Subject: Solar drummer robot kit for next year's range

Hello,

We supply science kits to a large toy retailer that reviews our range every year. Next year it wants a small robot kit that a child builds, takes apart and builds again. It should be a two-legged drummer that walks on a table in the sun and beats its drum in time with its steps, loudly enough to hear. We plan 100,000 kits a year.

There are no batteries. The robot runs on the solar panel we already buy: 1 V and 0.08 W in full sun (80 mA), 30 × 25 × 4.4 mm, about 4 g, with a keyed two-pole JST SH socket on its back. It should walk at least 5 mm/s in full sun and keep walking at 60 % of full sun. The child must be able to tilt the panel to at least 50° from level, and it must stay there. Holding the robot still in the sun must do no harm, and it must not be possible to connect it the wrong way round.

Built up, it must stay within 95 mm high, 70 mm wide and 70 mm long in every position, because the shop display has a fixed window. It may weigh 50 g at most. It must stand on its own wherever it stops, also when a cloud passes in mid-step.

Builders are eight and older. They have a small screwdriver, but no wet glue and no soldering iron. No joint should need more than 40 N to push together or pull apart. The kit is used dry, on windowsills and garden tables, and has to pass EN 71-1.

At each review the retailer asks for something new. We therefore want to add other figures later that use the same drive unit, so please leave places on it where other limbs can be attached.

Kind regards

The designer's answer:

## What 0.08 W has to do

The panel gives 80 mA in full sun and about 48 mA at 60 %. The heaviest moment is lifting the robot over one foot. At the 50 g limit and a crank throw of 6 mm, that takes 0.05 × 9.81 × 6 = 2.9 mN m. With friction and the drum arms I estimate 5.6 mN m at the cranks.

I choose a 6 × 12 mm coreless motor: 7 ohm, 15 mA free, 1.11 mN m per ampere beyond that. It needs a large reduction with low losses.

## Layout: four choices

| Question | Chosen | Alternative | Why it loses |
|---|---|---|---|
| Reduction | Five spur stages and a crank stage, 338 : 1 | Worm | A 5 mm single-start worm of module 0.5 has a 5.7° lead. Even greased, at friction 0.15, its efficiency is 0.39. At 60 % sun: 33 mA × 1.11 × 338 × 0.39 = 4.8 mN m before the other stages' losses, too little |
| Leg motion | Two cranks a side, in phase | One crank and a guide pin 19.4 mm above it | The leg tilts asin(6 / 19.4) = 18° and lifts one end of the foot almost 10 mm above the other |
| Balance on one foot | Rods from each foot, reaching past the middle | Feet under the legs only | The legs stand 25.8 mm off the middle, so the robot falls inward at each step |
| Drum beat | Crank boss lifts the arm, then lets it fall | Link from crank to arm | A link brings the ball to rest just as it reaches the drum |

## Gear train and torque

The train is 32:9, then four times 26:9, which makes 248 : 1. An 11-tooth drive gear on 15-tooth crank gears brings it to 338 : 1. The four 26:9 stages use one compound gear, module 0.5. Three steel pins carry all four, because the train doubles back and two gears share the long pin.

- With silicone grease I estimate 60 % efficiency. At 60 % sun this gives 33 mA × 1.11 × 338 × 0.6 = 7.4 mN m, against 5.6 needed.
- Run dry, at an estimated 36 %, it gives only 4.5 mN m. The grease is part of the design.
- The greased walk draws about 40 mA. At 1 V the motor turns at (1 − 0.28) / 0.00111 = 650 rad/s, or 18 rpm at the cranks. Each turn advances the robot 4 × 6 = 24 mm, so it walks at 7 mm/s.
- Stalled in full sun, the output shaft sees about 12 mN m, or 1.5 N at the 8 mm pitch radius. On 1.7 mm of shared face that is 1.5 / (1.7 × 0.5 × 0.3) = 6 MPa, low for acetal.
- The stalled motor heats by 0.085² × 7 = 0.05 W. Over the can's 2.8 cm², at 10 W/m²K, that is about 18 K; ABS softens only near 90 °C.

## Walking without falling over

The two cranks of a side are 19.4 mm apart and form a parallelogram with the leg, so the foot stays level. The sides are half a turn apart.

Each leg has two rods 31 mm apart, which reach 16.6 mm past the robot's middle. The rods of the two legs circle each other at 12 mm between centres and never touch. The rods stay at least 6 mm clear of the belly.

Fore and aft, the supporting rod's outer edge is never less than 11.6 mm from the crank line. From estimated masses the centre of gravity lies about 6 mm ahead of that line.

## The drum beat

The boss on the upper crank gear presses down the arm's tail and raises the stick by 56°. Then the tail slips off. The ball falls freely for at least the last 7 mm and lands at about √(2 × 9.81 × 0.007) = 0.37 m/s.

Turned backward, the boss jams against the tail. The motor's plug is therefore keyed to the panel's socket, and the current can only flow the right way.

## Head, panel and leads

The panel lies in a tray on a bracket, which clips round a 3 mm crossbar and holds by friction. The head tilts from 11.5° nose-down to 63° nose-up. Its weight, about 7 g at 6 mm from the bar, asks for 0.4 mN m. I estimate 5 mN m of friction.

Two 0.6 mm leads run from the motor through the neck. A 1.0 mm notch squeezes the pair to keep a pull off the motor; its grip is still to be measured. A loop under the tray allows the tilt.

## Joints for an eight-year-old's hands

- **Push fits:** the wall has 0.1 mm of play, and usually three slim ribs grip with 0.15 mm of interference. The force then depends little on the wall's size. Estimate: 10 to 30 N.
- **Running joints:** split pins of 3.6 mm in 3.8 mm holes, with 4.4 mm barbs. The barbs' backs slope 40°, so a link pulls off again at an estimated 25 N a pin. A leg has two and needs 50 N if pulled straight, so the slope must be eased.
- **Drive unit:** two dowels and one 2 × 18 mm screw close it.
- **Panel:** double-sided tape, which peels off.

## Materials and processes

With 100,000 kits a year and up to eight copies of a piece in each, all 28 made designs are injection moulded in their final colour.

| Pieces | Material | Why | What moulding asks |
|---|---|---|---|
| Shells, panel tray | ABS | Stiff, holds its size | 1.2 mm shell walls, 1° draft, parting at the seam; slides for the chest details |
| Gears, motor pinion, output shaft | Acetal | Low friction, wears well | Gates away from the tooth flanks |
| Snap pins, oval pins, drum clip, neck bracket | PA6 | Must spring repeatedly | Parted so that barbs and catches need no slide |
| Legs, foot rods, arms, shoulder plates, sticks, balls, drum, handwheel, yoke, ears, eyes | ABS | Stiff, good surface | Flat parting faces, cored thick places |

Bought parts are the motor, the panel, the plug, the screw and three steel pins (two ISO 2338 1.2 × 10, one 1.2 × 16 made to order, as the standard stops at 12). Silicone grease and double-sided tape have to be packed with the kit.

## Building and taking apart

1. Press the motor into the left shell, wedge its leads in the notch and push on the pinion.
2. Stand the three pins in the shell. Add the output shaft with its gear, then the compound gears from slowest to fastest, each with a trace of grease.
3. Close the case with the screw.
4. Add the shoulder plates, drive gears, gear pins and crank gears, both bosses down on the right and up on the left.
5. Clip on the drum, then fit the handwheel, neck yoke and head. Plug in the motor and add the ears.
6. Fit the arm and leg pins, then the arms, then the legs.

The legs come off first, then the arms, so the side gears can be reached without opening the case.

For later figures the drive unit has a spare pin socket on each side, a 3 mm clip bar at the back and a peg hole in the rump.

## Check against the brief

| Target | Result | Verdict |
|---|---|---|
| 95 mm high | 85 mm with the head fully up | Met |
| 70 mm wide | 61 mm over the leg pins | Met |
| 70 mm long | 62 mm with a foot fully back | Met |
| 50 g | About 40 g, estimated | To be tested |
| 5 mm/s in full sun | 7 mm/s calculated, without slip | To be tested |
| Walks at 60 % sun | 7.4 against 5.6 mN m, greased | To be tested; missed if run dry |
| Panel tilts 50° and stays | 63°; friction estimated | Angle met, hold to be tested |
| Stands wherever it stops | Over 5 mm of margin, from estimated masses | To be tested |
| No harm when held | 0.05 W, about 18 K, in the motor | Met |
| No wrong connection | Keyed plug | Met |
| Screwdriver only, no wet glue or soldering | One screw, tape, a plug | Met |
| 40 N at any joint | 10 to 30 N estimated; legs 50 N pulled straight | Legs missed until the barbs change; rest to be tested |
| Audible drum | 0.37 m/s at the skin | To be tested |
| EN 71-1 | | To be tested |
| Built again and again | Neck bracket strained 3.6 %, where about 2.4 % is allowed; wear of ribs, screw thread and tape not worked out | Missed until the bracket changes; rest open |
| Sunny windowsill | Heat on ABS and clips to be worked out | Open |
| Places for other limbs | Provided; no other figure designed yet | Met as places |

Weak spots that remain:

- The walk in weak sun depends on the grease. Packing the gears ready greased would lower the risk.
- The small gears have an estimated contact ratio of 1.3, and about 1.2 with all bearing play taken up.
- Only one jaw of the neck bracket springs, and it is strained an estimated 3.6 % each time the head goes on. Dry PA6 sprung often bears about 2.4 %, so the 2.6 mm mouth must widen or the jaw get slimmer.
- A child who turns the cranks backward meets a hard stop at the arm's tail. What tail, boss and gear teeth bear must be calculated before release.
- Nothing is sealed, so sand on a garden table can reach the side gears. They need a cover, which isn't in the model yet.

design.py (build123d, millimetres) builds the pieces and their assembly, and ends with product, the parts list, where each made piece names the folder of its shop programs. Its other words: bodies: what moves as one, the first standing still; joins: how the copies of a body hold; joints: a tree, each at 0 in the pose drawn; stops: copies that meet at the end of a range; loops: pins that close a linkage; couples: gears, screws, belts and cables; followers: pushed along until they touch; cables: drawn only; order: each copy with the way it comes from, and how far; show: about six seconds of the product at work; yearly: how many are made in a year; spec: the ratings, loads, sizes and flows of such a product; drives: what moves each axis; balances: it walks, flies, swims or balances. Part 1 of 2:

FILE: design.py
"""Solar robot kit, built as the walking drummer. X is forward, Y the robot's left, Z up."""
from math import acos, asin, atan2, cos, degrees, hypot, pi, radians, sin, sqrt, tan

from build123d import *


# Moulding and fits
DRAFT = 1
CORE_DRAFT = 0.6
SHUT_OFF = 3  # draft of a window's edge, where core and cavity shut on each other
WALL = 1.2
FIT = 0.1  # play of a push fit's wall, on the diameter
CRUSH, FINE_CRUSH = 0.15, 0.08  # interference of its ribs, on the diameter; the fine one on the motor's can and shaft
GUIDE_CRUSH = 0.015  # the ribs round the axles and dowels only centre them, so that the case shuts lightly
RIB_ANGLE, RIB_LAND, RIB_RAMP, RIB_L = 60, 0.04, 15, 4  # slim ribs: 10 to 30 N seats or draws a piece, and the wall sees under 20 MPa
CLIP_GRIP, JAW_GRIP = 0.18, 0.05  # the neck clip and the yoke's jaws are moulded this much closer than their seats
AXLE_RUN, SHAFT_RUN = 0.1, 0.15  # play of a gear on its steel axle, and of the output shaft
RUN = 0.2  # play of a running fit, on the diameter
END_PLAY = 0.1  # on each side of a running piece
LEAD_IN = 0.3
RELIEF, LINE = 0.2, 0.3  # depth and width of moulded surface lines

# Snap pins and the links that turn on them
PIN_HOLE = 3.8
PIN_D = PIN_HOLE - RUN
PLUG_L, PLUG_NOTCH_AT, PLUG_NOTCH_W, PLUG_NOTCH_DEPTH = 4, 2, 0.9, 0.3
COLLAR_D, COLLAR_L = 4.8, 2
BARB_D, BARB_L = 4.4, 1.2
BARB_BACK = 40  # slope of the barb's back, from the axis: about 25 N pulls a link off
SLIT_W, SLIT_L = 1.1, 4.8
OVAL_PITCH = 3
LINK_W, LINK_T = 6.4, 3.5

# Side gears: both crank gears of a side mesh in phase, twelve pitches apart
SIDE_MODULE, DRIVE_TEETH, CRANK_TEETH, SIDE_SHIFT = 0.75, 11, 15, 0.15
SIDE_CENTRES = SIDE_MODULE * (DRIVE_TEETH + CRANK_TEETH) / 2
MESH_ANGLE = 180 * 12 / (DRIVE_TEETH + CRANK_TEETH)
CRANK_PITCH = 2 * SIDE_CENTRES * sin(radians(MESH_ANGLE))
THROW = 6
CRANK_FLANGE_D, DRIVE_FLANGE_D, FLANGE_T = 13.3, 10.4, 1
CRANK_BOSS_D, CRANK_BOSS_L = 5.8, 4.4
DRIVE_FACE = 3.4

# Legs and foot rods
FOOT_PITCH, FOOT_R, FOOT_CROWN, FOOT_T = 31, 3.2, 4.5, 4
LEG_LOW_HOLE = 15.8
TREAD_FROM, TREAD_TO, TREAD_DEPTH, TREAD_RIBS = -0.7, 8, 1.2, 9
ROD_HEX, ROD_PEG_L, ROD_NECK_D, ROD_NECK_L, ROD_L = 3.2, 3.8, 4.4, 1.4, 41
ROD_COLLAR_W, ROD_COLLAR_H, ROD_COLLAR_L = 7, 6.6, 5.4
ROD_W, ROD_H, ROD_TIP_W, ROD_TIP_H, ROD_TIP_L = 4.2, 3.5, 2.8, 2.2, 6

# Gearbox. Places on it are (forward, up) from the middle between the crank gears
BODY_Z = FOOT_R + LEG_LOW_HOLE + THROW + CRANK_PITCH / 2
HALF = 12.7
CHEST, CHEST_TOP = 17.6, 20.4
APEX = (3.5, 27.4)
BELLY, BELLY_R = (5.9, -2.7), 11.7
BACK, BACK_R = (-0.6, -0.5), 11.5
SLOPE = degrees(atan2(APEX[1] - CHEST_TOP, CHEST - APEX[0]))
SHAFT_AT = (-SIDE_CENTRES * cos(radians(MESH_ANGLE)), 0)
UPPER_AT, LOWER_AT = (0, CRANK_PITCH / 2), (0, -CRANK_PITCH / 2)
SPARE_AT = (9.9, -9.3)  # socket for the kit's other builds
SOCKET_L = PLUG_L + 0.2
SCREW_AT, SCREW_D, SCREW_L, SCREW_SINK_D, SCREW_SINK = (12.8, 17.4), 2, 18, 4.2, 1.8
DOWELS_AT, DOWEL_D, DOWEL_L, DOWEL_POST_D = ((-6.2, 9.3), (3.6, -12.3)), 1.4, 2.5, 3.3
BAR = 3  # the bars that clips snap on
CHEST_BAR_AT, CHEST_GAP, CHEEK_T, CHEEK_R = (21.3, 0), 4, 2, 2.3
WINDOW_H = 8.6
BACK_BAR_AT, BACK_GAP, BACK_CHEEK_R = (-7.6, 15), 12, 2
PAD_W, PAD_H, PAD_T, PAD_DEPTH, PAD_HOLE, PAD_FLAT = 7, 5.2, 0.7, 3.2, 3.2, 1.2
WHEEL_UP = 11.6
RUMP_ANGLE = 222
NECK_ALONG, NECK_D, NECK_H = 7.4, 9.6, 3.8
BEAD, BEAD_TOP, BEAD_LAND = 0.3, 1.2, 0.4  # the yoke's beads snap into a groove round the foot of the neck
BEAD_FRONT, BEAD_BACK = 30, 40  # their slopes, from the axis: about 20 N puts the yoke on, 27 N pulls it off
KEY_W, KEY_L = 2.4, 7.4
CROSS_L, CROSS_W, CROSS_NOTCH = 5.2, 1.6, 1.6

# Gear train, 248 to 1. Contact ratio 1.34, and 1.19 with all the play of the bearings
MODULE, SHIFT, DEDENDUM, PINION_THINNING, WHEEL_THINNING = 0.5, 0.3, 1.3, 0.05, 0.2  # the last four in modules
WHEEL_TEETH, PINION_TEETH, OUTPUT_TEETH = 26, 9, 32
LOW_AXLE_ANGLE = -87  # the train goes down to this axle and back, so two gears share the long one
TRAIN_ANGLES = (26, LOW_AXLE_ANGLE, LOW_AXLE_ANGLE + 180, 113, 86)  # from each axis to the next, output first
AXLE_POST_D, WHEEL_FACE, PINION_FACE, GEAR_HUB_L = 3, 1.5, 3, 1
GEAR_L = WHEEL_FACE + PINION_FACE + GEAR_HUB_L  # the plain hub keeps a pinion's teeth 1.1 from the next wheel but one
GEAR_STEP = (GEAR_L + END_PLAY) / 2
FAST_GEAR_Y = -6.7
AXLE_D, AXLE_L, LONG_AXLE_L = 1.2, 10, 16  # ISO 2338
OUTPUT_FACE, OUTPUT_HUB_D, OUTPUT_HUB_L, OUTPUT_HEX = 2, 6.6, 4, 4.1
SHAFT_D, SHAFT_HEX, SHAFT_COLLAR_D, BEARING_Y = 4, 3.4, 5.8, 9.4
MOTOR_D, MOTOR_L, MOTOR_SHAFT, MOTOR_OUT, MOTOR_NOSE, MOTOR_Y = 6, 12, 0.8, 4, 2.2, -4
PINION_GAP, MOTOR_STOP_D = 0.8, 2

# Arms
PIVOT_AT = (14.5, 10.8)
PLATE_PEGS_AT = ((9.8, 11.6), (12.3, 4.4))
PLATE_R, PLATE_T, STANDOFF_D, STANDOFF_L, PEG_D, PEG_L = 2.8, 3, 4.2, 2.3, 2.8, 3
PLATE_FIELD = ((-6.2, 2.4), (-1.6, 2.1), (-2.7, 0.3), (-2.2, -1.8), (-0.6, -3.1), (-2.4, -3.3), (-4, -4.3), (-4.9, -2.7), (-5.9, -2.6), (-6.9, 0.8))
PLATE_CORE_D, PLATE_CORE_L = 2.2, 3.6
ARM_L, ARM_SPARE, TAIL_L, TAIL_BEND = 17.3, 4.9, 5.8, 24
STICK_D, STICK_L, STICK_HEAD_D, STICK_HEAD_L = 3.6, 15.8, 4.8, 2
BALL_D, BALL_NECK_D, BALL_NECK_L = 7.8, 5.8, 5.2

# Drum and handwheel
DRUM_X, DRUM_TOP, DRUM_BACK = 25.3, 0.5, 6.8
SKIN_D, SKIN_T, CUP_D, CUP_H, CUP_WALL = 23.8, 1.1, 21.6, 10.6, 1.1
SPIKE_ANGLES, SPIKE_W, SPIKE_H = (31, 64, 97), 3.8, 3.5
NOTCH_W, NOTCH_TO = 8.6, -1.2
POST_AT, POST_D, POST_SHOULDER, POST_L = (2.5, 5), 3, 2.2, 5
FIN_Y, FIN_T, FIN_H = 3.5, 1.2, 4.5
CLIP_T, CLIP_W, CLIP_MOUTH, CLIP_DROP, CLIP_HEX, CLIP_PEG_L = 3.8, 5.2, 2.4, 4, 2.8, 3
CLIP_CATCH = 45  # slope of the catches: about 25 N pulls the drum off
RIM_D, RIM_T, RIM_OUT, WHEEL_HUB_D, WHEEL_HUB_L, SPOKE_D, SPOKE_ROOT = 12.4, 1.3, 3.7, 4, 2.2, 1.1, (1, 0.7)

# Neck and head. The head's places are (forward, up) from the crossbar
CROSSBAR_BACK, CROSSBAR_UP, CROSSBAR_L = 9.3, 2.4, 33.4
CROSSBAR_KEY_W, CROSSBAR_KEY_H, EAR_SOCKET = 1, 0.5, 2.2
JAW_T, JAW_H, YOKE_GAP = 1.4, 3, 4.4
SKIRT_AT, SKIRT_R, SKIRT_INNER_R, SKIRT_LIFT, SKIRT_H, SKIRT_FROM, SKIRT_TO = (1.2, -2), 11.4, 7.4, 0.3, 4.2, 40, 132
EAR_D, EAR_T, EAR_CAP_D, EAR_CAP_T, EAR_AT, EAR_FIN_T = 10.2, 3.6, 7.2, 0.4, (-0.5, 2.6), 2
EAR_FIN = ((-5.2, 0.6), (-8.8, 6.4), (-5.2, 7.4), (-0.4, 4.6))
BRACKET_W, BRACKET_RING_D, BRACKET_PEG_X, BRACKET_LOW, BRACKET_HIGH = 4, 4.9, 11.3, 0.2, 2.2
BRACKET_L, BRACKET_NOSE = 13.7, 1.4
BRACKET_MOUTH = 2.6  # wider than the drum clip's, as the rear jaw alone springs over the bar
TRAY_L, TRAY_W, TRAY_T, TRAY_AT, TRAY_RECESS, TRAY_BOSS_D = 33, 28.4, 2.3, (-0.8, 4), 1, 5.6
PLUG_HOLE_AT, PLUG_HOLE_L, PLUG_HOLE_W = (-8, 5.2), 11, 5  # room for the panel's socket, and for the plug to slide in from behind
PANEL_L, PANEL_W, PANEL_EDGE, PANEL_DOME, PANEL_BEVEL = 30, 25, 2.4, 2, 2.2
CELL_L, CELL_W, CELL_T, CELL_GAP = 25, 10, 0.2, 0.3
FINGERS, FINGER_W, FINGER_PITCH, BUSBAR_W = 7, 0.1, 1.35, 0.5
EYE_Y, EYE_DROP, EYE_D, EYE_T, EYE_PEG_D, EYE_PEG_L = 7.4, 0.9, 8.4, 3, 3.6, 2
EYE_SLEEVE_D, EYE_SLEEVE_L = 7.2, 2.8
LEAD_D, LEAD_SQUEEZE = 0.6, 0.2
LEAD_NOTCH_AT = 2  # ahead of the neck's axis
SH_MOUTH, SH_PITCH, SH_W, SH_L, SH_H = (-7.5, PLUG_HOLE_AT[1]), 1, 4, 4.25, 2.9  # JST SH socket, two poles, side entry
SH_PLUG_W, SH_PLUG_H, SH_PLUG_L, SH_PLUG_IN, SH_GRIP = 3, 1.9, 5, 3, 0.02  # its plug, which holds by friction

CRANK_ANGLE = -90
LEFT_ARM_ANGLE = 28
HEAD_ANGLE, HEAD_RANGE = 5, (-16.5, 58)
ARM_SWING = 90.5  # from the drum to the eye; the crank uses the first 56 degrees


def polar(length, angle, start=(0, 0)):
    return (start[0] + length * cos(radians(angle)), start[1] + length * sin(radians(angle)))


def corner_radius(across_flats):
    return across_flats / sqrt(3)


# Worked out from the sizes
STAGES = [(OUTPUT_TEETH, PINION_TEETH)] + 4 * [(WHEEL_TEETH, PINION_TEETH)]
TRAIN_AT = [SHAFT_AT]
for (wheel, pinion), angle in zip(STAGES, TRAIN_ANGLES):
    TRAIN_AT.append(polar(MODULE * (wheel + pinion) / 2, angle, TRAIN_AT[-1]))
GEARS_AT, MOTOR_AT = TRAIN_AT[1:5], TRAIN_AT[5]
OUTPUT_Y, *GEARS_Y = [FAST_GEAR_Y + GEAR_STEP * k for k in (4, 3, 2, 1, 0)]
# The long, the low and the high axle: place, where its gears begin and end, and length
AXLES = [(GEARS_AT[last], GEARS_Y[first], GEARS_Y[last] + GEAR_L, length) for first, last, length in ((2, 0, LONG_AXLE_L), (1, 1, AXLE_L), (3, 3, AXLE_L))]
NECK_AT = polar(NECK_ALONG, -SLOPE, APEX)
CROSSBAR_AT = polar(CROSSBAR_UP, 90 - SLOPE, polar(-CROSSBAR_BACK, -SLOPE, NECK_AT))
CRANK_Y = HALF + COLLAR_L + END_PLAY
CRANK_PIN_Y = CRANK_Y + LINK_T + FLANGE_T + CRANK_BOSS_L
LEG_Y = CRANK_PIN_Y + COLLAR_L + END_PLAY
DRIVE_Y = CRANK_Y - END_PLAY - FLANGE_T
SHAFT_END = DRIVE_Y + FLANGE_T + DRIVE_FACE
PLATE_Y = HALF + STANDOFF_L
ARM_Y = PLATE_Y + PLATE_T + COLLAR_L + END_PLAY
BALL_Y = ARM_Y + LINK_T - STICK_L
ARM_REST = degrees(asin((DRUM_TOP + BALL_D / 2 - PIVOT_AT[1]) / ARM_L))  # the ball lies on the drum
LEFT_ARM_RANGE = [ARM_REST - LEFT_ARM_ANGLE + swing for swing in (0, ARM_SWING)]
CUP_RIM = DRUM_TOP - SKIN_T
LOW = (Align.CENTER, Align.CENTER, Align.MIN)
HIGH = (Align.CENTER, Align.CENTER, Align.MAX)


# Shared sketches and features
def gear_outline(module, teeth, shift, dedendum=1.25, thinning=0.1):
    """Involute teeth of 20 degrees with round roots, thinned for backlash; one tooth points along +X."""
    pitch, pressure = module * teeth / 2, radians(20)
    base, tip, root = pitch * cos(pressure), pitch + module * (1 + shift), pitch - module * (dedendum - shift)
    foot = root + 0.2 * module
    start = max(base, foot)

    def half_angle(r):
        roll = acos(min(base / r, 1))
        return degrees((pi / 2 + 2 * shift * tan(pressure) - thinning) / teeth + tan(pressure) - pressure - tan(roll) + roll)

    step = 360 / teeth
    with BuildSketch() as outline:
        with BuildLine():
            for middle in (k * step for k in range(teeth)):
                for way in (-1, 1):
                    ThreePointArc(*(polar(r, middle + way * half_angle(r)) for r in (start, (start + tip) / 2, tip)))
                    if start > foot:
                        Line(*(polar(r, middle + way * half_angle(start)) for r in (foot, start)))
                ThreePointArc(*(polar(tip, middle + way * half_angle(tip)) for way in (-1, 0, 1)))
                ThreePointArc(polar(foot, middle + half_angle(start)), polar(root, middle + step / 2), polar(foot, middle + step - half_angle(start)))
        make_face()
    return outline.sketch


def pinion_outline():
    return gear_outline(MODULE, PINION_TEETH, SHIFT, DEDENDUM, PINION_THINNING)


def wheel_outline(teeth):
    """The wheels take most of the backlash, so that the pinions' tips stay broad."""
    return gear_outline(MODULE, teeth, -SHIFT, DEDENDUM, WHEEL_THINNING)


def belt_outline(circles):
    """Arcs and tangents round the circles (centre, radius), listed counter-clockwise."""
    ring = list(zip(circles, circles[1:] + circles[:1]))
    normals = [degrees(atan2(b[1] - a[1], b[0] - a[0]) - acos((ra - rb) / hypot(b[0] - a[0], b[1] - a[1]))) for (a, ra), (b, rb) in ring]
    with BuildSketch() as outline:
        with BuildLine():
            for k, ((a, ra), (b, rb)) in enumerate(ring):
                sweep = (normals[k] - normals[k - 1]) % 360
                ThreePointArc(*(polar(ra, normals[k - 1] + share * sweep, a) for share in (0, 0.5, 1)))
                Line(polar(ra, normals[k], a), polar(rb, normals[k], b))
        make_face()
    return outline.sketch


def peg(plane, d, length, hexagon=False):
    """A round or hexagonal peg that stands on the plane, with a lead-in at its end."""
    with BuildPart() as part:
        with BuildSketch(plane):
            RegularPolygon(corner_radius(d), 6) if hexagon else Circle(d / 2)
        extrude(amount=length)
        chamfer(part.faces().sort_by(Axis(plane.origin, plane.z_dir))[-1].edges(), LEAD_IN)
    return part.part


def socket(plane, d, depth, hexagon=False, lead_in=LEAD_IN):
    """The room of a round or hexagonal hole that goes down from the plane, with a lead-in at its mouth."""
    with BuildPart() as part:
        for size, deep, taper in ((d, depth, 0), (d + 2 * lead_in, 1.5 * lead_in, 45)):
            with BuildSketch():
                RegularPolygon(corner_radius(size), 6) if hexagon else Circle(size / 2)
            extrude(amount=deep, taper=taper)
    return plane.location * Rot(180, 0, 0) * part.part


def cored(plane, d, depth, hexagon=False):
    """The room of a drafted hole that goes down from the plane and ends at the size d."""
    mouth = d + 2 * depth * tan(radians(CORE_DRAFT))
    with BuildPart() as part:
        with BuildSketch():
            RegularPolygon(corner_radius(mouth), 6) if hexagon else Circle(mouth / 2)
        extrude(amount=depth, taper=CORE_DRAFT)
    return plane.location * Rot(180, 0, 0) * part.part


def crush_ribs(plane, d, start, end, angles, crush=CRUSH):
    """Ribs round a peg of the size d, between two depths under the plane; each begins with a ramp."""
    crest, height, flank = (d - crush) / 2, 0.25, tan(radians(RIB_ANGLE / 2))
    with BuildPart() as ribs:
        with BuildSketch(level(-end)):
            with Locations(*(Rot(0, 0, angle) for angle in angles)):
                Polygon((crest - RIB_LAND / 2 / flank, 0), *((crest + height, way * (RIB_LAND / 2 + height * flank)) for way in (-1, 1)), align=None)
            Circle(crest, mode=Mode.SUBTRACT)
        extrude(amount=end - start)
        with Locations(level(-start)):
            Cone(crest - 0.05, crest + 0.15, 0.2 / tan(radians(RIB_RAMP)), align=HIGH, rotation=(0, 0, 15), mode=Mode.SUBTRACT)
    return plane.location * ribs.part


def push_socket(plane, d, depth, hexagon=False, lead_in=LEAD_IN, crush=CRUSH, drafted=False):
    """The room for a peg of the size d: the wall has play, and draft if it is deep and blind; three straight ribs alone grip."""
    angles = [angle + 30 * hexagon for angle in (0, 120, 240)]
    with BuildPart() as part:
        add(socket(plane, d + FIT, 1 if drafted else depth, hexagon, lead_in))
        if drafted:
            add(cored(plane, d + FIT, depth, hexagon))
        add(crush_ribs(plane, d, max(lead_in, depth - RIB_L), depth, angles, crush), mode=Mode.SUBTRACT)
    return part.part


def oval_socket(at):
    """The room for an oval pin's plug in a shell's side, with two ribs at each end."""
    with BuildPart() as part:
        for width, depth, taper in ((PIN_D + FIT + 2 * SOCKET_L * tan(radians(CORE_DRAFT)), SOCKET_L, CORE_DRAFT), (PIN_D + FIT + 2 * LEAD_IN, 2 * LEAD_IN, 45)):
            with BuildSketch(mode=Mode.PRIVATE) as oval:
                with Locations(polar(OVAL_PITCH / 2, 0, at)):
                    SlotCenterToCenter(OVAL_PITCH, width)
            add(hanging(oval.sketch, HALF, depth, taper))
        for centre, angles in ((at, (130, 230)), (polar(OVAL_PITCH, 0, at), (50, -50))):
            add(crush_ribs(level(HALF, centre), PIN_D, LEAD_IN, SOCKET_L, angles), mode=Mode.SUBTRACT)
    return part.part


def hanging(outline, z, depth, taper=DRAFT):
    """A sketch of the XY plane, drawn down from the height z with draft."""
    with BuildPart() as part:
        extrude(outline, amount=depth, taper=taper)
        mirror(about=Plane.XY.offset(z / 2), mode=Mode.REPLACE)
    return part.part


def level(z, at=(0, 0), up=1):
    return Plane((*at, z), x_dir=(1, 0, 0), z_dir=(0, 0, up))


# Gearbox shells: the seam lies on z = 0 and the side face at z = HALF
EDGE_R = 0.6
BACK_NORMAL = degrees(atan2(BACK[1] - APEX[1], BACK[0] - APEX[0]) - acos(-BACK_R / hypot(BACK[0] - APEX[0], BACK[1] - APEX[1]))) % 360
NECK_PLANE = Plane((*NECK_AT, 0), x_dir=(*polar(1, -SLOPE), 0), z_dir=(*polar(1, 90 - SLOPE), 0))
CHEST_PAD_PLANE = Plane((CHEST + PAD_T, WHEEL_UP, 0), x_dir=(0, 0, -1), z_dir=(1, 0, 0))
RUMP_PAD_PLANE = Plane((*polar(BACK_R + PAD_T, RUMP_ANGLE, BACK), 0), x_dir=(0, 0, -1), z_dir=(*polar(1, RUMP_ANGLE), 0))


def body_solid(inset=0.0):
    """Half of the gearbox's outer body, or of the room that lies so far inside it."""
    corner = max(EDGE_R, inset + 0.3)
    top_turn, chest_turn = (BACK_NORMAL - 90 + SLOPE) / 2, (90 - SLOPE) / 2
    apex = polar(-corner / cos(radians(top_turn)), 90 - SLOPE + top_turn, APEX)
    chest = polar(-corner / cos(radians(chest_turn)), chest_turn, (CHEST, CHEST_TOP))
    outline = belt_outline([(BELLY, BELLY_R - inset), (chest, corner - inset), (apex, corner - inset), (BACK, BACK_R - inset)])
    with BuildPart() as body:
        extrude(outline, amount=HALF - inset, taper=DRAFT)
        if not inset:
            chamfer(body.faces().sort_by(Axis.Z)[-1].edges(), 0.3)
    return body.part


def shell_windows():
    """The openings behind the two clip bars; the core reaches out through them to form the bars."""
    with BuildPart() as windows:
        with BuildSketch():
            with Locations((CHEST - 2 * WALL, CHEST_BAR_AT[1])):
                Rectangle(10, WINDOW_H, align=(Align.MIN, Align.CENTER))
        extrude(amount=CHEST_GAP / 2, taper=SHUT_OFF)
        with BuildSketch():  # it narrows to the width of the cheeks
            with Locations(Location(polar(-5, BACK_NORMAL, BACK_BAR_AT), BACK_NORMAL)):
                Rectangle(8, 2 * BACK_CHEEK_R + BACK_GAP * tan(radians(SHUT_OFF)), align=(Align.MIN, Align.CENTER))
        extrude(amount=BACK_GAP / 2, taper=SHUT_OFF)
    return windows.part


def pad_notch():
    with BuildPart() as notch:
        with BuildSketch():
            with Locations((CHEST - WALL / 2, WHEEL_UP)):
                Rectangle(WALL + 1, PAD_H + RUN)
        extrude(amount=PAD_W / 2 + END_PLAY, taper=DRAFT)
    return notch.part


def pad_hole(plane, depth, ribbed=False):
    """The room of a peg hole with a flat, with a lead-in."""
    with BuildPart() as hole:
        with BuildSketch(plane):
            Circle((PAD_HOLE + FIT) / 2)
            with Locations((0, -PAD_FLAT - FIT / 2)):
                Rectangle(PAD_HOLE, PAD_HOLE, align=(Align.CENTER, Align.MAX), mode=Mode.SUBTRACT)
        extrude(amount=-depth)
        if ribbed:  # two ribs on the round and one on the flat
            for d, angles in ((PAD_HOLE, (30, 150)), (2 * PAD_FLAT, (270,))):
                add(crush_ribs(plane, d, LEAD_IN, depth, angles), mode=Mode.SUBTRACT)
        with Locations(plane):
            Cone(PAD_FLAT - 0.1, PAD_HOLE / 2 + LEAD_IN, 0.6, align=HIGH)
    return hole.part


def shell_openings(left):
    """The cross slot for the leads and the spare peg hole in the rump, both split by the seam."""
    notch = 2 * LEAD_D - LEAD_SQUEEZE
    with BuildPart() as openings:
        with BuildSketch(NECK_PLANE):
            Rectangle(CROSS_L, CROSS_W)
            Rectangle(CROSS_W, CROSS_L)
        extrude(amount=NECK_H)
        with BuildSketch(NECK_PLANE.offset(NECK_H)):  # the slot runs out at the back
            Rectangle(NECK_D / 2 + 0.5, CROSS_W, align=(Align.MAX, Align.CENTER))
        extrude(amount=-CROSS_NOTCH)
        if left:  # both leads are wedged in this notch before the case is shut, and the right shell only covers it
            with BuildSketch(NECK_PLANE):
                with Locations((LEAD_NOTCH_AT, 0)):
                    Rectangle(notch, CROSS_W)
            extrude(amount=-WALL - 0.2)
        add(pad_hole(RUMP_PAD_PLANE, PAD_T + WALL + 0.3))
    return openings.part


def shell_bosses(left):
    """All that stands on the inside of a shell."""
    floor, screw_seat = HALF - WALL / 2, HALF - SCREW_SINK - WALL
    long_axle, low_axle, high_axle = (at for at, *_ in AXLES)
    with BuildPart() as bosses:
        with BuildSketch(mode=Mode.PRIVATE) as pin_seats:
            with Locations(LOWER_AT, SPARE_AT):
                Circle(PIN_D / 2 + WALL)
            with Locations((UPPER_AT[0] + OVAL_PITCH / 2, UPPER_AT[1])):
                SlotCenterToCenter(OVAL_PITCH, PIN_D + 2 * WALL)
            # the lower seat is joined fully to the dowel's post and the belly
            SlotCenterPoint(tuple((a + b) / 2 for a, b in zip(LOWER_AT, DOWELS_AT[1])), DOWELS_AT[1], DOWEL_POST_D)
        with BuildSketch(mode=Mode.PRIVATE) as peg_seats:  # with ties between neighbouring bosses
            with Locations(*PLATE_PEGS_AT):
                Circle(PEG_D / 2 + WALL)
            for a, b in ((low_axle, SPARE_AT), (long_axle, PLATE_PEGS_AT[1]), (high_axle, PLATE_PEGS_AT[0]), (PLATE_PEGS_AT[0], SCREW_AT)):
                SlotCenterPoint(((a[0] + b[0]) / 2, (a[1] + b[1]) / 2), b, WALL + 0.2)
        for seats, depth in ((pin_seats, SOCKET_L), (peg_seats, PEG_L + 0.2)):
            add(hanging(seats.sketch, floor, floor - HALF + depth + 1))
        posts = [(SHAFT_AT, SHAFT_D + SHAFT_RUN + 2 * WALL, OUTPUT_Y + OUTPUT_HUB_L + END_PLAY if left else BEARING_Y)]
        posts += [(at, AXLE_POST_D, END_PLAY + (end if left else -start)) for at, start, end, _ in AXLES]
        posts += [(at, DOWEL_POST_D, 0) for at in DOWELS_AT] + [(SCREW_AT, 2.2 * SCREW_D, 0)]
        if left:  # the motor's cradle
            posts += [(MOTOR_AT, MOTOR_D + 2 * WALL, 0)]
        else:  # the screw head's seat, and a stop that keeps the motor in its cradle and the pinion on its shaft
            posts += [(SCREW_AT, SCREW_SINK_D + 2.8, screw_seat), (MOTOR_AT, MOTOR_STOP_D, PINION_GAP + PINION_FACE + GEAR_HUB_L - MOTOR_Y + 0.3)]
        for at, d, end in posts:
            with Locations(level(end, at)):
                Cone(d / 2, d / 2 + (floor - end) * tan(radians(CORE_DRAFT)), floor - end, align=LOW)
        if left:
            with BuildSketch(mode=Mode.PRIVATE) as corner:  # ties the motor's cradle into the top corner
                Polygon(MOTOR_AT, polar(6.4, -SLOPE, APEX), APEX, polar(6.4, BACK_NORMAL + 90, APEX), align=None)
            add(hanging(corner.sketch, floor, floor))
            with BuildSketch(mode=Mode.PRIVATE) as backing:  # lengthens the handwheel's hole
                with Locations((CHEST + PAD_T - PAD_DEPTH - 0.2, WHEEL_UP)):
                    Rectangle(PAD_DEPTH - PAD_T - 0.2, PAD_H + 0.4, align=(Align.MIN, Align.CENTER))
            add(hanging(backing.sketch, floor, floor, degrees(atan2(0.2, floor))))
        else:
            with BuildSketch(mode=Mode.PRIVATE) as corner:  # ties the screw head's seat into the chest's corner
                Polygon(SCREW_AT, (CHEST, SCREW_AT[1]), (CHEST, CHEST_TOP), polar(-SCREW_SINK_D, -SLOPE, (CHEST, CHEST_TOP)), align=None)
            add(hanging(corner.sketch, floor, floor - screw_seat))
    return bosses.part


def shell(left):
    with BuildPart() as inner:
        add(shell_bosses(left))
        with BuildPart(mode=Mode.INTERSECT):
            add(body_solid(WALL / 3))
            Box(4 * BELLY_R, 6 * BELLY_R, HALF, align=HIGH)
    with BuildPart() as neck:
        rim, groove, rise = NECK_D / 2, NECK_D / 2 - BEAD - FIT / 2, 1 / tan(radians(BEAD_BACK))
        with BuildSketch(Plane(NECK_PLANE.origin, x_dir=NECK_PLANE.x_dir, z_dir=-NECK_PLANE.y_dir)):
            Polygon((0, -WALL / 2), (groove, -WALL / 2), (groove, BEAD_TOP - rise * FIT / 2), (rim, BEAD_TOP + rise * BEAD),
                    (rim, NECK_H - LEAD_IN), (rim - LEAD_IN, NECK_H), (0, NECK_H), align=None)
        revolve(axis=Axis(NECK_PLANE.origin, NECK_PLANE.z_dir))
        with Locations(NECK_PLANE.offset(-WALL / 2)):
            Box(KEY_L, KEY_W, JAW_H + WALL / 2, align=(Align.MIN, Align.CENTER, Align.MIN))
        split(bisect_by=Plane.XY)
        split(bisect_by=Plane(NECK_PLANE.offset(NECK_H).location * Rot(DRAFT, 0, 0)), keep=Keep.BOTTOM)
    with BuildPart() as part:
        add(body_solid())
        add(body_solid(WALL), mode=Mode.SUBTRACT)
        add(inner.part)
        add(neck.part)
        with BuildSketch():
            with Locations(Location(RUMP_PAD_PLANE.origin, RUMP_ANGLE)):
                Rectangle(2 * PAD_T, PAD_H, align=(Align.MAX, Align.CENTER))
        extrude(amount=PAD_W / 2, taper=DRAFT)
        if left:  # the chest pad reaches across the seam, into a notch of the right shell
            with BuildSketch() as pad:
                with Locations((CHEST + PAD_T, WHEEL_UP)):
                    Rectangle(PAD_DEPTH, PAD_H, align=(Align.MAX, Align.CENTER))
            extrude(amount=PAD_W / 2, taper=DRAFT)
            add(hanging(pad.sketch, 0, PAD_W / 2))
            add(pad_hole(CHEST_PAD_PLANE, PAD_DEPTH + 0.2, ribbed=True), mode=Mode.SUBTRACT)
        else:
            add(pad_notch(), mode=Mode.SUBTRACT)
        add(shell_windows(), mode=Mode.SUBTRACT)
        for at, normal, reach, r, gap in ((CHEST_BAR_AT, 0, CHEST_BAR_AT[0] - CHEST + 0.7, CHEEK_R, CHEST_GAP), (BACK_BAR_AT, BACK_NORMAL, 3.4, BACK_CHEEK_R, BACK_GAP)):
            with BuildSketch(level(gap / 2)):
                with Locations(Location(at, normal)):
                    Circle(r)
                    Rectangle(reach, 2 * r, align=(Align.MAX, Align.CENTER))
            extrude(amount=CHEEK_T, taper=DRAFT)
        with BuildSketch():  # the chest bar is hexagonal, so that the drum cannot swing
            with Locations(CHEST_BAR_AT):
                RegularPolygon(corner_radius(BAR), 6, rotation=30)
        extrude(amount=CHEST_GAP / 2)
        with Locations(BACK_BAR_AT):
            Cone(BAR / 2 - 0.06, BAR / 2 + 0.04, BACK_GAP / 2, align=LOW)
        add(shell_openings(left), mode=Mode.SUBTRACT)

        # sockets in the side
        for at in (LOWER_AT, SPARE_AT):
            add(push_socket(level(HALF, at), PIN_D, SOCKET_L, drafted=True), mode=Mode.SUBTRACT)
        for at in PLATE_PEGS_AT:
            add(push_socket(level(HALF, at), PEG_D, PEG_L + 0.2), mode=Mode.SUBTRACT)
        add(oval_socket(UPPER_AT), mode=Mode.SUBTRACT)

        # bearings, axle seats, dowels and the screw
        bearing = OUTPUT_Y + OUTPUT_HUB_L + END_PLAY if left else BEARING_Y
        add(cored(level(bearing, SHAFT_AT, -1), SHAFT_D + SHAFT_RUN, HALF - bearing), mode=Mode.SUBTRACT)
        add(socket(level(bearing, SHAFT_AT, -1), SHAFT_D + SHAFT_RUN, 1), mode=Mode.SUBTRACT)
        for at, start, end, length in AXLES:  # an axle bottoms in the left shell
            mouth, depth = END_PLAY + (end if left else -start), (length - end + start) / 2 - END_PLAY + (0 if left else 0.3)
            add(push_socket(level(mouth, at, -1), AXLE_D, depth, lead_in=0.2, crush=GUIDE_CRUSH), mode=Mode.SUBTRACT)
        for at in DOWELS_AT:
            if left:
                add(push_socket(level(0, at, -1), DOWEL_D, DOWEL_L + 0.5, lead_in=0.2, crush=GUIDE_CRUSH), mode=Mode.SUBTRACT)
            else:
                add(peg(level(0, at, -1), DOWEL_D, DOWEL_L))
        if left:
            add(cored(level(0, SCREW_AT, -1), 0.75 * SCREW_D, SCREW_L - HALF + SCREW_SINK + 1), mode=Mode.SUBTRACT)
            add(socket(level(0, SCREW_AT, -1), 0.8 * SCREW_D, 0.5), mode=Mode.SUBTRACT)
            cradle, depth = level(0, MOTOR_AT, -1), MOTOR_Y + MOTOR_L  # the can slides in on three ribs until its rear rim bottoms
            add(cored(cradle, MOTOR_D + FIT, depth), mode=Mode.SUBTRACT)
            add(socket(cradle, MOTOR_D + FIT, 1), mode=Mode.SUBTRACT)
            add(crush_ribs(cradle, MOTOR_D, LEAD_IN, depth, (60, 180, 300), FINE_CRUSH))
            with BuildSketch(level(0, MOTOR_AT)):  # room behind the motor, and a slot for its leads
                Circle(MOTOR_D / 2 - 0.5)
                Rectangle(MOTOR_D / 2 + WALL + 0.5, 3, align=(Align.MIN, Align.CENTER))
            extrude(amount=HALF - WALL, taper=DRAFT, mode=Mode.SUBTRACT)
        else:
            add(cored(level(0, SCREW_AT, -1), SCREW_D + RUN, HALF - SCREW_SINK), mode=Mode.SUBTRACT)
            add(socket(level(HALF, SCREW_AT), SCREW_SINK_D, SCREW_SINK, lead_in=0.1), mode=Mode.SUBTRACT)

        # moulded hatch, louvres and pipes on the side
        with BuildSketch(level(HALF)):
            with Locations(Location((5.1, 20.3), -SLOPE)):
                Rectangle(5.6, 8.2)
                Rectangle(5.6 - 2 * LINE, 8.2 - 2 * LINE, mode=Mode.SUBTRACT)
                with Locations((-0.7, -3.3), (1.5, -2.5)):
                    Rectangle(0.8, 1.3)
            for at, angle, count in (((9.4, 19.8), -SLOPE, 4), ((3.6, -5.2), -SLOPE, 5)):
                with Locations(Location(at, angle)):
                    with GridLocations(0.75, 0, count, 1):
                        Rectangle(LINE, 2.6)
            if not left:
                with Locations((SCREW_AT[0] - 1.5, SCREW_AT[1] - 3), (SCREW_AT[0] + 0.6, SCREW_AT[1] - 3.3)):
                    Rectangle(LINE, 1.6)
        extrude(amount=-RELIEF, mode=Mode.SUBTRACT)

        # flash, louvres and bars on the chest, as (height, distance from the seam); a slide forms them
        with BuildSketch(Plane((CHEST, 0, 0), x_dir=(0, 1, 0), z_dir=(cos(radians(DRAFT)), 0, sin(radians(DRAFT))))):
            if left:
                with Locations((17.4, 9.3)):
                    with GridLocations(1.2, 0, 3, 1):
                        Rectangle(0.8, 4.8)
            else:
                Polygon((19.4, 9.5), (17.4, 8.1), (17.1, 9.3), (12.5, 5.2), (15.7, 6.4), (16.1, 5.1), (19.4, 6.6), align=None)
                with Locations((9.3, 6.4)):
                    with GridLocations(0.75, 0, 4, 1):
                        Rectangle(0.4, 4)
        extrude(amount=RELIEF, both=True)
        if left:
            mirror(about=Plane.XY, mode=Mode.REPLACE)
    return part.part


def make_right_shell():
    return shell(left=False)


def make_left_shell():
    return shell(left=True)


# Gear train
def make_output_shaft():
    """Along Z, which points to the robot's left; z = 0 lies in the seam."""
    with BuildPart() as part:
        Cylinder(SHAFT_D / 2, 2 * DRIVE_Y)
        for way in (1, -1):
            add(peg(level(way * DRIVE_Y, up=way), SHAFT_HEX, SHAFT_END - DRIVE_Y, hexagon=True))
        add(peg(level(OUTPUT_Y), OUTPUT_HEX, OUTPUT_HUB_L - 0.2, hexagon=True))
        with Locations((0, 0, OUTPUT_Y - WALL), (0, 0, END_PLAY - BEARING_Y)):
            Cylinder(SHAFT_COLLAR_D / 2, WALL, align=LOW)
    return part.part


def make_output_gear():
    with BuildPart() as part:
        extrude(wheel_outline(OUTPUT_TEETH), amount=OUTPUT_FACE)
        with Locations(level(OUTPUT_FACE)):
            Cylinder(MODULE * OUTPUT_TEETH / 2 - 2.2, OUTPUT_FACE - WALL, align=HIGH, mode=Mode.SUBTRACT)
        with BuildSketch():
            Circle(OUTPUT_HUB_D / 2)
        extrude(amount=OUTPUT_HUB_L, taper=DRAFT)
        add(push_socket(level(0, up=-1), OUTPUT_HEX, OUTPUT_HUB_L, hexagon=True), mode=Mode.SUBTRACT)
    return part.part


def make_compound_gear():
    with BuildPart() as part:
        extrude(wheel_outline(WHEEL_TEETH), amount=WHEEL_FACE)
        extrude(level(WHEEL_FACE) * pinion_outline(), amount=PINION_FACE)
        Cylinder(AXLE_POST_D / 2, GEAR_L, align=LOW)
        add(socket(level(GEAR_L), AXLE_D + AXLE_RUN, GEAR_L, lead_in=0.2), mode=Mode.SUBTRACT)
    return part.part


def make_pinion():
    """A thumb on its closed end pushes it on until the shaft bottoms, which sets its gap to the can."""
    with BuildPart() as part:
        extrude(pinion_outline(), amount=PINION_FACE)
        Cylinder(AXLE_POST_D / 2, PINION_FACE + GEAR_HUB_L, align=LOW)
        add(push_socket(level(0, up=-1), MOTOR_SHAFT, MOTOR_OUT - PINION_GAP, lead_in=0.2, crush=FINE_CRUSH), mode=Mode.SUBTRACT)
    return part.part


def make_drive_gear():
    with BuildPart() as part:
        Cylinder(DRIVE_FLANGE_D / 2, FLANGE_T, align=LOW)
        extrude(level(FLANGE_T) * gear_outline(SIDE_MODULE, DRIVE_TEETH, SIDE_SHIFT), amount=DRIVE_FACE)
        add(push_socket(level(0, up=-1), SHAFT_HEX, FLANGE_T + DRIVE_FACE, hexagon=True, lead_in=0.15), mode=Mode.SUBTRACT)
    return part.part


def make_crank_gear():
    face = LINK_T + FLANGE_T
    with BuildPart() as part:
        extrude(gear_outline(SIDE_MODULE, CRANK_TEETH, -SIDE_SHIFT), amount=LINK_T)
        with BuildSketch(level(LINK_T)):
            Circle(CRANK_FLANGE_D / 2)
        extrude(amount=FLANGE_T)
        chamfer(part.faces().sort_by(Axis.Z)[-1].edges(), LEAD_IN)
        with BuildSketch(level(LINK_T, (THROW, 0))):  # the boss carries the leg's pin and trips the arm
            Circle(CRANK_BOSS_D / 2)
        extrude(amount=FLANGE_T + CRANK_BOSS_L, taper=DRAFT)
        add(push_socket(level(face + CRANK_BOSS_L, (THROW, 0)), PIN_D, SOCKET_L, drafted=True), mode=Mode.SUBTRACT)
        add(socket(level(0, up=-1), PIN_HOLE, face), mode=Mode.SUBTRACT)
        with Locations(level(face)):
            Cylinder(BARB_D / 2 + 0.2, FLANGE_T, align=HIGH, mode=Mode.SUBTRACT)
            with Locations((-4.6, 0)):  # timing mark
                Cylinder(0.5, RELIEF, align=HIGH, mode=Mode.SUBTRACT)
    return part.part


# Snap pins: the collar bears on z = 0, and the two prongs spread along X
def prongs():
    barb = COLLAR_L + LINK_T + 2 * END_PLAY  # the barb's back meets the rim of the link's hole here
    root, crest = (barb + (d - PIN_HOLE) / 2 / tan(radians(BARB_BACK)) for d in (PIN_D, BARB_D))
    with BuildPart() as part:
        with BuildSketch(Plane.XZ):
            Polygon((0, COLLAR_L), (PIN_D / 2, COLLAR_L), (PIN_D / 2, root), (BARB_D / 2, crest), (BARB_D / 2, crest + 0.1), (PIN_D / 2 - 0.1, barb + BARB_L), (0, barb + BARB_L), align=None)
        revolve(axis=Axis.Z)
        with BuildSketch():  # the barbs are trimmed where they cannot give
            Ellipse(BARB_D / 2 + 0.05, PIN_D / 2 + 0.08)
        extrude(amount=barb + BARB_L, mode=Mode.INTERSECT)
        with BuildSketch(Plane.XZ):
            with Locations((0, barb + BARB_L)):
                SlotOverall(2 * SLIT_L, SLIT_W, rotation=90)
        extrude(amount=PIN_D, both=True, mode=Mode.SUBTRACT)
    return part.part


def plug_notches():
    """A shallow notch across each side of a plug, near its end."""
    with BuildPart() as notches:
        with Locations((0, PIN_D / 2 - PLUG_NOTCH_DEPTH, -PLUG_NOTCH_AT)):
            Box(4 * PIN_D, 1, PLUG_NOTCH_W, align=(Align.CENTER, Align.MIN, Align.MAX))
        mirror(about=Plane.XZ)
    return notches.part


def make_snap_pin():
    with BuildPart() as part:
        add(peg(level(0, up=-1), PIN_D, PLUG_L))
        add(plug_notches(), mode=Mode.SUBTRACT)
        Cylinder(COLLAR_D / 2, COLLAR_L, align=LOW)
        add(prongs())
    return part.part


def make_oval_pin():
    with BuildPart() as part:
        with BuildSketch(level(0, (OVAL_PITCH / 2, 0))):
            SlotCenterToCenter(OVAL_PITCH, PIN_D)
        extrude(amount=-PLUG_L)
        chamfer(part.faces().sort_by(Axis.Z)[0].edges(), LEAD_IN)
        add(plug_notches(), mode=Mode.SUBTRACT)
        with BuildSketch(level(0, (OVAL_PITCH / 2, 0))):
            SlotCenterToCenter(OVAL_PITCH, COLLAR_D)
        extrude(amount=COLLAR_L)
        add(prongs())
    return part.part


# Legs: the inner face lies on z = 0, with the origin midway between the rod holes
def leg(left):
    top = LEG_LOW_HOLE + CRANK_PITCH
    ends = [(way * FOOT_PITCH / 2, 0) for way in (-1, 1)]
    with BuildPart() as upright:
        with BuildSketch():
            with Locations((0, (top + 1) / 2)):
                SlotCenterToCenter(top - 1, LINK_W, rotation=90)
        extrude(amount=LINK_T, taper=DRAFT)
        chamfer(upright.faces().sort_by(Axis.Z)[-1].edges(), LEAD_IN)
    with BuildPart() as part:
        extrude(belt_outline([(ends[0], FOOT_R), (ends[1], FOOT_R), ((0, FOOT_CROWN - 3), 3)]), amount=FOOT_T, taper=DRAFT)
        chamfer(part.faces().sort_by(Axis.Z)[-1].edges(), LEAD_IN)
        add(upright.part)
        with BuildSketch(mode=Mode.PRIVATE) as tread:  # ribbed tread
            pitch = (TREAD_TO - TREAD_FROM) / TREAD_RIBS
            ribs = [(TREAD_FROM + k * pitch / 2, TREAD_DEPTH - FOOT_R - 0.3 * (k % 2)) for k in range(2 * TREAD_RIBS + 1)]
            Polygon((TREAD_FROM, -FOOT_R - 1), (TREAD_TO, -FOOT_R - 1), *ribs[::-1], align=None)
        add(hanging(tread.sketch, FOOT_T, FOOT_T), mode=Mode.SUBTRACT)
        for at in ((0, LEG_LOW_HOLE), (0, top)):
            add(socket(level(0, at, -1), PIN_HOLE, FOOT_T), mode=Mode.SUBTRACT)
        for at in ends:
            add(push_socket(level(0, at, -1), ROD_HEX, FOOT_T, hexagon=True), mode=Mode.SUBTRACT)
        with Locations(level(FOOT_T)):
            with Locations(*ends):
                Cylinder(2.2, 0.8, align=HIGH, mode=Mode.SUBTRACT)
            with GridLocations(FOOT_PITCH - 7, 3.5, 2, 2):  # mock rivets
                Cone(0.3, 0.55, 0.3, align=HIGH, mode=Mode.SUBTRACT)
        if left:
            mirror(about=Plane.XY, mode=Mode.REPLACE)
    return part.part


def make_right_leg():
    return leg(left=False)


def make_left_leg():
    return leg(left=True)


def gable(y, width, height, bevel):
    """A rod's section at y: flat sole, drafted sides and bevelled top."""
    side = width / 2 - (height - bevel) * tan(radians(DRAFT))
    half = [(width / 2, -FOOT_R), (side, height - bevel - FOOT_R), (side - bevel, height - FOOT_R)]
    with BuildSketch(Plane.XZ.offset(-y)) as section:
        Polygon(*half, *((-x, z) for x, z in half[::-1]), align=None)
    return section.sketch


def make_foot_rod():
    """Along +Y from the collar's face, with the origin on the peg's axis."""
    with BuildPart() as part:
        extrude(gable(0, ROD_COLLAR_W, ROD_COLLAR_H, 1.8), amount=ROD_COLLAR_L, dir=(0, 1, 0))
        with BuildSketch(level(-FOOT_R)):
            Rectangle(2 * ROD_COLLAR_W, ROD_COLLAR_L, align=(Align.CENTER, Align.MIN))
        extrude(amount=ROD_COLLAR_H, taper=CORE_DRAFT, mode=Mode.INTERSECT)
        extrude(gable(1, ROD_W + 0.4, 5, 1.4), amount=ROD_COLLAR_L + 0.5, dir=(0, 1, 0))
        loft([gable(y, *size) for y, size in ((1, (ROD_W, ROD_H, 1.1)), (ROD_L - ROD_TIP_L, (ROD_W, ROD_H, 1.1)), (ROD_L, (ROD_TIP_W, ROD_TIP_H, 0.8)))], ruled=True)
        with BuildSketch(Plane.XZ.offset(ROD_NECK_L)):
            Circle(ROD_NECK_D / 2)
        extrude(amount=-ROD_NECK_L - 0.2)
        add(peg(Plane.XZ.offset(ROD_NECK_L), ROD_HEX, ROD_PEG_L, hexagon=True))
        with BuildSketch(level(-FOOT_R, (0, ROD_COLLAR_L / 2))):  # cored from below
            RectangleRounded(ROD_COLLAR_W - 3.4, ROD_COLLAR_L - 2.8, 0.5)
        extrude(amount=ROD_COLLAR_H - 2, taper=DRAFT, mode=Mode.SUBTRACT)
    return part.part


# Arms
def shoulder_plate(left):
    """The origin lies on the arm's pivot, in the plate's inner face."""
    pegs = [(x - PIVOT_AT[0], y - PIVOT_AT[1]) for x, y in PLATE_PEGS_AT]
    with BuildPart() as part:
        extrude(belt_outline([((0, 0), PLATE_R + 0.2), (pegs[0], PLATE_R), (pegs[1], PLATE_R + 0.2)]), amount=PLATE_T, taper=DRAFT)
        chamfer(part.faces().sort_by(Axis.Z)[-1].edges(), 0.4)
        for at in pegs:
            with Locations(at):
                Cylinder(STANDOFF_D / 2, STANDOFF_L, align=HIGH)
            add(peg(level(-STANDOFF_L, at, -1), PEG_D, PEG_L))
        add(push_socket(level(PLATE_T), PIN_D, PLATE_T), mode=Mode.SUBTRACT)
        with BuildSketch(level(PLATE_T)):  # a sunk field round the upper peg, which is cored
            Polygon(*PLATE_FIELD[::-1], align=None)
        extrude(amount=-RELIEF, mode=Mode.SUBTRACT)
        add(cored(level(PLATE_T, pegs[0]), PLATE_CORE_D, PLATE_CORE_L), mode=Mode.SUBTRACT)
        with BuildSketch(level(PLATE_T, pegs[1])):  # three moulded louvres
            with GridLocations(0, 1, 1, 3):
                Rectangle(2.4, 0.4)
        extrude(amount=-RELIEF, mode=Mode.SUBTRACT)
        if left:
            mirror(about=Plane.XY, mode=Mode.REPLACE)
    return part.part


def make_right_shoulder_plate():
    return shoulder_plate(left=False)


def make_left_shoulder_plate():
    return shoulder_plate(left=True)


def make_arm():
    """The pivot at the origin, the stick's hole out along +X, the middle plane on z = 0."""
    tail = polar(TAIL_L, 180 + TAIL_BEND)
    with BuildPart() as part:
        with BuildSketch():
            SlotCenterPoint((ARM_L / 2, 0), (ARM_L, 0), LINK_W)
            SlotCenterPoint((tail[0] / 2, tail[1] / 2), tail, LINK_W)
        extrude(amount=LINK_T / 2, both=True)
        chamfer(part.edges().filter_by(Plane.XY), LEAD_IN)
        for way in (1, -1):
            for x in (0, ARM_SPARE):
                add(socket(level(way * LINK_T / 2, (x, 0), way), PIN_HOLE, LINK_T / 2, lead_in=0.1), mode=Mode.SUBTRACT)
            add(push_socket(level(way * LINK_T / 2, (ARM_L, 0), way), STICK_D, LINK_T / 2), mode=Mode.SUBTRACT)
        with Locations((ARM_SPARE / 2, 0)):
            Box(ARM_SPARE, 1.2, LINK_T, mode=Mode.SUBTRACT)
    return part.part


def make_drumstick():
    with BuildPart() as part:
        Cylinder(STICK_HEAD_D / 2, STICK_HEAD_L, align=LOW)
        chamfer(part.faces().sort_by(Axis.Z)[-1].edges(), 0.9)
        add(peg(level(0, up=-1), STICK_D, STICK_L))
    return part.part


def make_ball():
    with BuildPart() as part:
        Cylinder(BALL_NECK_D / 2, BALL_NECK_L, align=LOW)
        chamfer(part.faces().sort_by(Axis.Z)[-1].edges(), 0.2)
        Sphere(BALL_D / 2)
        add(push_socket(level(BALL_NECK_L), STICK_D, BALL_NECK_L, drafted=True), mode=Mode.SUBTRACT)
    return part.part


# Drum: the origin lies on its axis, in the cup's rim
def drum_back(inset=0.0):
    """The cup's flat back; it leans in toward the rim, as the core forms it."""
    return Plane((inset - DRUM_BACK, 0, -CUP_H), z_dir=(cos(radians(DRAFT)), 0, -sin(radians(DRAFT))))


def make_drum_cup():
    clip_x, clip_seat = CHEST_BAR_AT[0] - DRUM_X, CHEST_BAR_AT[1] - CLIP_DROP - CUP_RIM
    posts = [(POST_AT[0], way * POST_AT[1]) for way in (1, -1)]
    with BuildSketch() as room:
        Circle(CUP_D / 2 - CUP_WALL)
        with Locations((CUP_WALL + 0.1 - DRUM_BACK, 0)):
            Rectangle(CUP_D, CUP_D, align=(Align.MAX, Align.CENTER), mode=Mode.SUBTRACT)
    with BuildPart() as part:
        Cone(CUP_D / 2 - CUP_H * tan(radians(DRAFT)), CUP_D / 2, CUP_H, align=HIGH, rotation=(0, 0, 180))
        fillet(part.faces().sort_by(Axis.Z)[0].edges(), 0.4)
        add(hanging(room.sketch, 0, CUP_H - CUP_WALL), mode=Mode.SUBTRACT)
        with BuildSketch(mode=Mode.PRIVATE) as notch:  # clears the clip and the cheeks of its bar
            with Locations((-DRUM_BACK, 0)):
                Rectangle(2 * CUP_WALL + 1, NOTCH_W)
        add(hanging(notch.sketch, 0, -clip_seat), mode=Mode.SUBTRACT)
        for at, d, top in (((clip_x, 0), CLIP_HEX + 2.6, clip_seat), *((at, POST_D + 2.2, -POST_SHOULDER) for at in posts)):
            with Locations(level(top, at)):
                Cone(d / 2 + 0.15, d / 2, CUP_H + top - CUP_WALL / 2, align=HIGH)
        split(bisect_by=drum_back())
        for at, d, top, hexagon in (((clip_x, 0), CLIP_HEX, clip_seat, True), *((at, POST_D, -POST_SHOULDER, False) for at in posts)):
            add(push_socket(level(top, at), d, CLIP_PEG_L + 0.1, hexagon), mode=Mode.SUBTRACT)
            add(cored(level(top, at), d - 0.4, CUP_H + top - CUP_WALL, hexagon), mode=Mode.SUBTRACT)
        with BuildPart() as fins:  # they lean on the gearbox's belly
            with BuildSketch(level(-CUP_H)):
                with Locations((0.5 - DRUM_BACK, FIN_Y), (0.5 - DRUM_BACK, -FIN_Y)):
                    Rectangle(7, FIN_T + 0.2, align=(Align.MAX, Align.CENTER))
            extrude(amount=FIN_H, taper=DRAFT)
            with Locations(Plane((BELLY[0] - DRUM_X, 0, BELLY[1] - CUP_RIM), z_dir=(0, 1, 0))):
                Cylinder(BELLY_R, CUP_D, mode=Mode.SUBTRACT)
    return part.part

def make_drum_top():
    with BuildPart() as part:
        lean = SPIKE_H * tan(radians(CORE_DRAFT))
        Cone(SKIN_D / 2 - lean, SKIN_D / 2, SPIKE_H, align=HIGH)
        Cone(CUP_D / 2 + 0.03 + lean, CUP_D / 2 + 0.03, SPIKE_H, align=HIGH, mode=Mode.SUBTRACT)
        with BuildPart(mode=Mode.INTERSECT):
            for angle in (way * a for a in SPIKE_ANGLES for way in (1, -1)):
                with BuildSketch(Plane((*polar(CUP_D / 2 - 1, angle), 0), x_dir=(*polar(1, angle + 90), 0), z_dir=(*polar(1, angle), 0))):
                    Polygon((SPIKE_W / 2, 0), (-SPIKE_W / 2, 0), (-0.25, -SPIKE_H), (0.25, -SPIKE_H), align=None)
                extrude(amount=3)
        with BuildPart():
            Cylinder(SKIN_D / 2, SKIN_T, align=LOW)
            with Locations((-DRUM_BACK, 0, 0)):
                Box(SKIN_D, SKIN_D, SKIN_T, align=(Align.MAX, Align.CENTER, Align.MIN), mode=Mode.SUBTRACT)
            with Locations((NOTCH_TO, 0, 0)):
                Box(SKIN_D, NOTCH_W, SKIN_T, align=(Align.MAX, Align.CENTER, Align.MIN), mode=Mode.SUBTRACT)
        for way in (1, -1):
            at = (POST_AT[0], way * POST_AT[1])
            with Locations(at):
                Cone(POST_D / 2 + 0.4, POST_D / 2 + 0.45, POST_SHOULDER, align=HIGH)
            add(peg(level(-POST_SHOULDER, at, -1), POST_D, POST_L - POST_SHOULDER))
            add(cored(level(-POST_L, at, -1), 1.1, POST_L - 0.5), mode=Mode.SUBTRACT)
    return part.part


def make_drum_clip():
    """The bar's axis is Z; the mouth opens toward +Y, and the peg points to -Y."""
    bar, mouth = corner_radius(BAR), CLIP_MOUTH / 2
    catch = bar / 2 + (BAR / 2 - mouth) / tan(radians(CLIP_CATCH))
    outer = [(CLIP_W / 2 - 1, -CLIP_DROP), (CLIP_W / 2, 1 - CLIP_DROP), (CLIP_W / 2, 1.8), (CLIP_W / 2 - 0.4, 2.6)]
    inner = [(BAR / 2 + 0.1, 2.6), (mouth, catch + 0.3), (mouth, catch), (BAR / 2, bar / 2), (BAR / 2, -bar / 2), (0.6, 0.6 * tan(radians(30)) - bar), (0.6, 1.2 - CLIP_DROP)]
    with BuildPart() as part:
        with BuildSketch():
            Polygon(*outer, *inner, *((-x, y) for x, y in (outer + inner)[::-1]), align=None)
        extrude(amount=CLIP_T / 2, both=True)
        add(peg(Plane.XZ.offset(CLIP_DROP), CLIP_HEX, CLIP_PEG_L, hexagon=True))
    return part.part


def make_handwheel():
    """The hub bears on z = 0; one spoke points along +X, and the peg's flat faces -Y."""
    rim = (RIM_D - RIM_T) / 2
    with BuildPart() as part:
        Cylinder(WHEEL_HUB_D / 2, WHEEL_HUB_L, align=LOW, rotation=(0, 0, 60))
        fillet(part.faces().sort_by(Axis.Z)[-1].edges(), 0.5)
        with BuildSketch(Plane.XZ.rotated((0, 0, 60))):
            with Locations((rim, RIM_OUT)):
                SlotOverall(RIM_T + 0.2, RIM_T, rotation=90)
        revolve(axis=Axis.Z)
        for angle in (0, 120, 240):
            root, tip = Vector(*polar(SPOKE_ROOT[0], angle), SPOKE_ROOT[1]), Vector(*polar(rim, angle), RIM_OUT)
            with Locations(Plane(root, z_dir=tip - root)):
                Cylinder(SPOKE_D / 2, (tip - root).length, align=LOW)
        with BuildPart():
            add(peg(level(0, up=-1), PAD_HOLE, PAD_DEPTH))
            with Locations((0, -PAD_FLAT, 0)):
                Box(PAD_W, PAD_H, 10, align=(Align.CENTER, Align.MAX, Align.CENTER), mode=Mode.SUBTRACT)
    return part.part


# Neck and head
SKIRT_PLANE = Plane((*SKIRT_AT, 0), x_dir=(*polar(1, SKIRT_FROM), 0), z_dir=(*polar(1, SKIRT_FROM - 90), 0))
SKIRT_AXIS = Axis((*SKIRT_AT, 0), (0, 0, 1))


def jaw_bore():
    """The room in the yoke's left jaw. Its bead is a crescent, highest at the side, where the jaw springs furthest."""
    r, ramp = NECK_D / 2, BEAD_TOP - BEAD_LAND
    with BuildPart() as bore:
        with BuildSketch(Plane.XZ.offset(BEAD)):
            Polygon((0, 0), (r + ramp * tan(radians(BEAD_FRONT)), 0), (r, ramp), (r, BEAD_TOP), (r + tan(radians(BEAD_BACK)), BEAD_TOP + 1), (r + 1, SKIRT_H), (0, SKIRT_H), align=None)
        revolve(axis=Axis((0, -BEAD, 0), (0, 0, 1)))
        add(socket(level(0, up=-1), NECK_D - JAW_GRIP, SKIRT_H), mode=Mode.INTERSECT)
    return bore.part


def make_neck_yoke():
    """Lies on the gearbox's sloping top, z = 0, about the neck boss; X runs down the slope."""
    with BuildPart() as jaw:
        with BuildSketch(SKIRT_PLANE):
            with BuildLine():
                ThreePointArc((SKIRT_R, SKIRT_LIFT), (SKIRT_R - 1.5, 2.7), (SKIRT_INNER_R + 0.4, SKIRT_H))
                Polyline((SKIRT_INNER_R + 0.4, SKIRT_H), (SKIRT_INNER_R, SKIRT_H), (SKIRT_INNER_R - 0.05, SKIRT_H - 2))
                ThreePointArc((SKIRT_INNER_R - 0.05, SKIRT_H - 2), (SKIRT_R - 2.5, 1.6), (SKIRT_R - 1.2, SKIRT_LIFT))
                Line((SKIRT_R - 1.2, SKIRT_LIFT), (SKIRT_R, SKIRT_LIFT))
            make_face()
        revolve(axis=SKIRT_AXIS, revolution_arc=SKIRT_TO - SKIRT_FROM)
        with BuildSketch():
            Circle(NECK_D / 2 + JAW_T)
            with Locations((-CROSSBAR_BACK, YOKE_GAP / 2)):
                Rectangle(CROSSBAR_BACK - 2, 3.4, align=(Align.MIN, Align.MIN))
            with Locations((0, KEY_W / 2 + 0.03)):
                Rectangle(4 * NECK_D, 2 * NECK_D, align=(Align.CENTER, Align.MAX), mode=Mode.SUBTRACT)
            with Locations((0, YOKE_GAP / 2)):
                Rectangle(2 * NECK_D, 2 * NECK_D, align=(Align.MAX, Align.MAX), mode=Mode.SUBTRACT)
        extrude(amount=JAW_H)
        add(jaw_bore(), mode=Mode.SUBTRACT)
    with BuildPart() as part:
        add(jaw.part)
        mirror(about=Plane.XZ)
        bar = Plane((-CROSSBAR_BACK, 0, CROSSBAR_UP), x_dir=(1, 0, 0), z_dir=(0, -1, 0))
        with BuildPart() as crossbar:
            with Locations(bar):
                Cylinder(BAR / 2, CROSSBAR_L)
            chamfer(crossbar.edges().filter_by(GeomType.CIRCLE), LEAD_IN)
        for way in (1, -1):  # keys for the ears
            with Locations((-CROSSBAR_BACK, way * (CROSSBAR_L - EAR_SOCKET - 0.4) / 2, CROSSBAR_UP)):
                Box(CROSSBAR_KEY_W, EAR_SOCKET - 0.4, BAR / 2 + CROSSBAR_KEY_H, align=LOW)
    return part.part
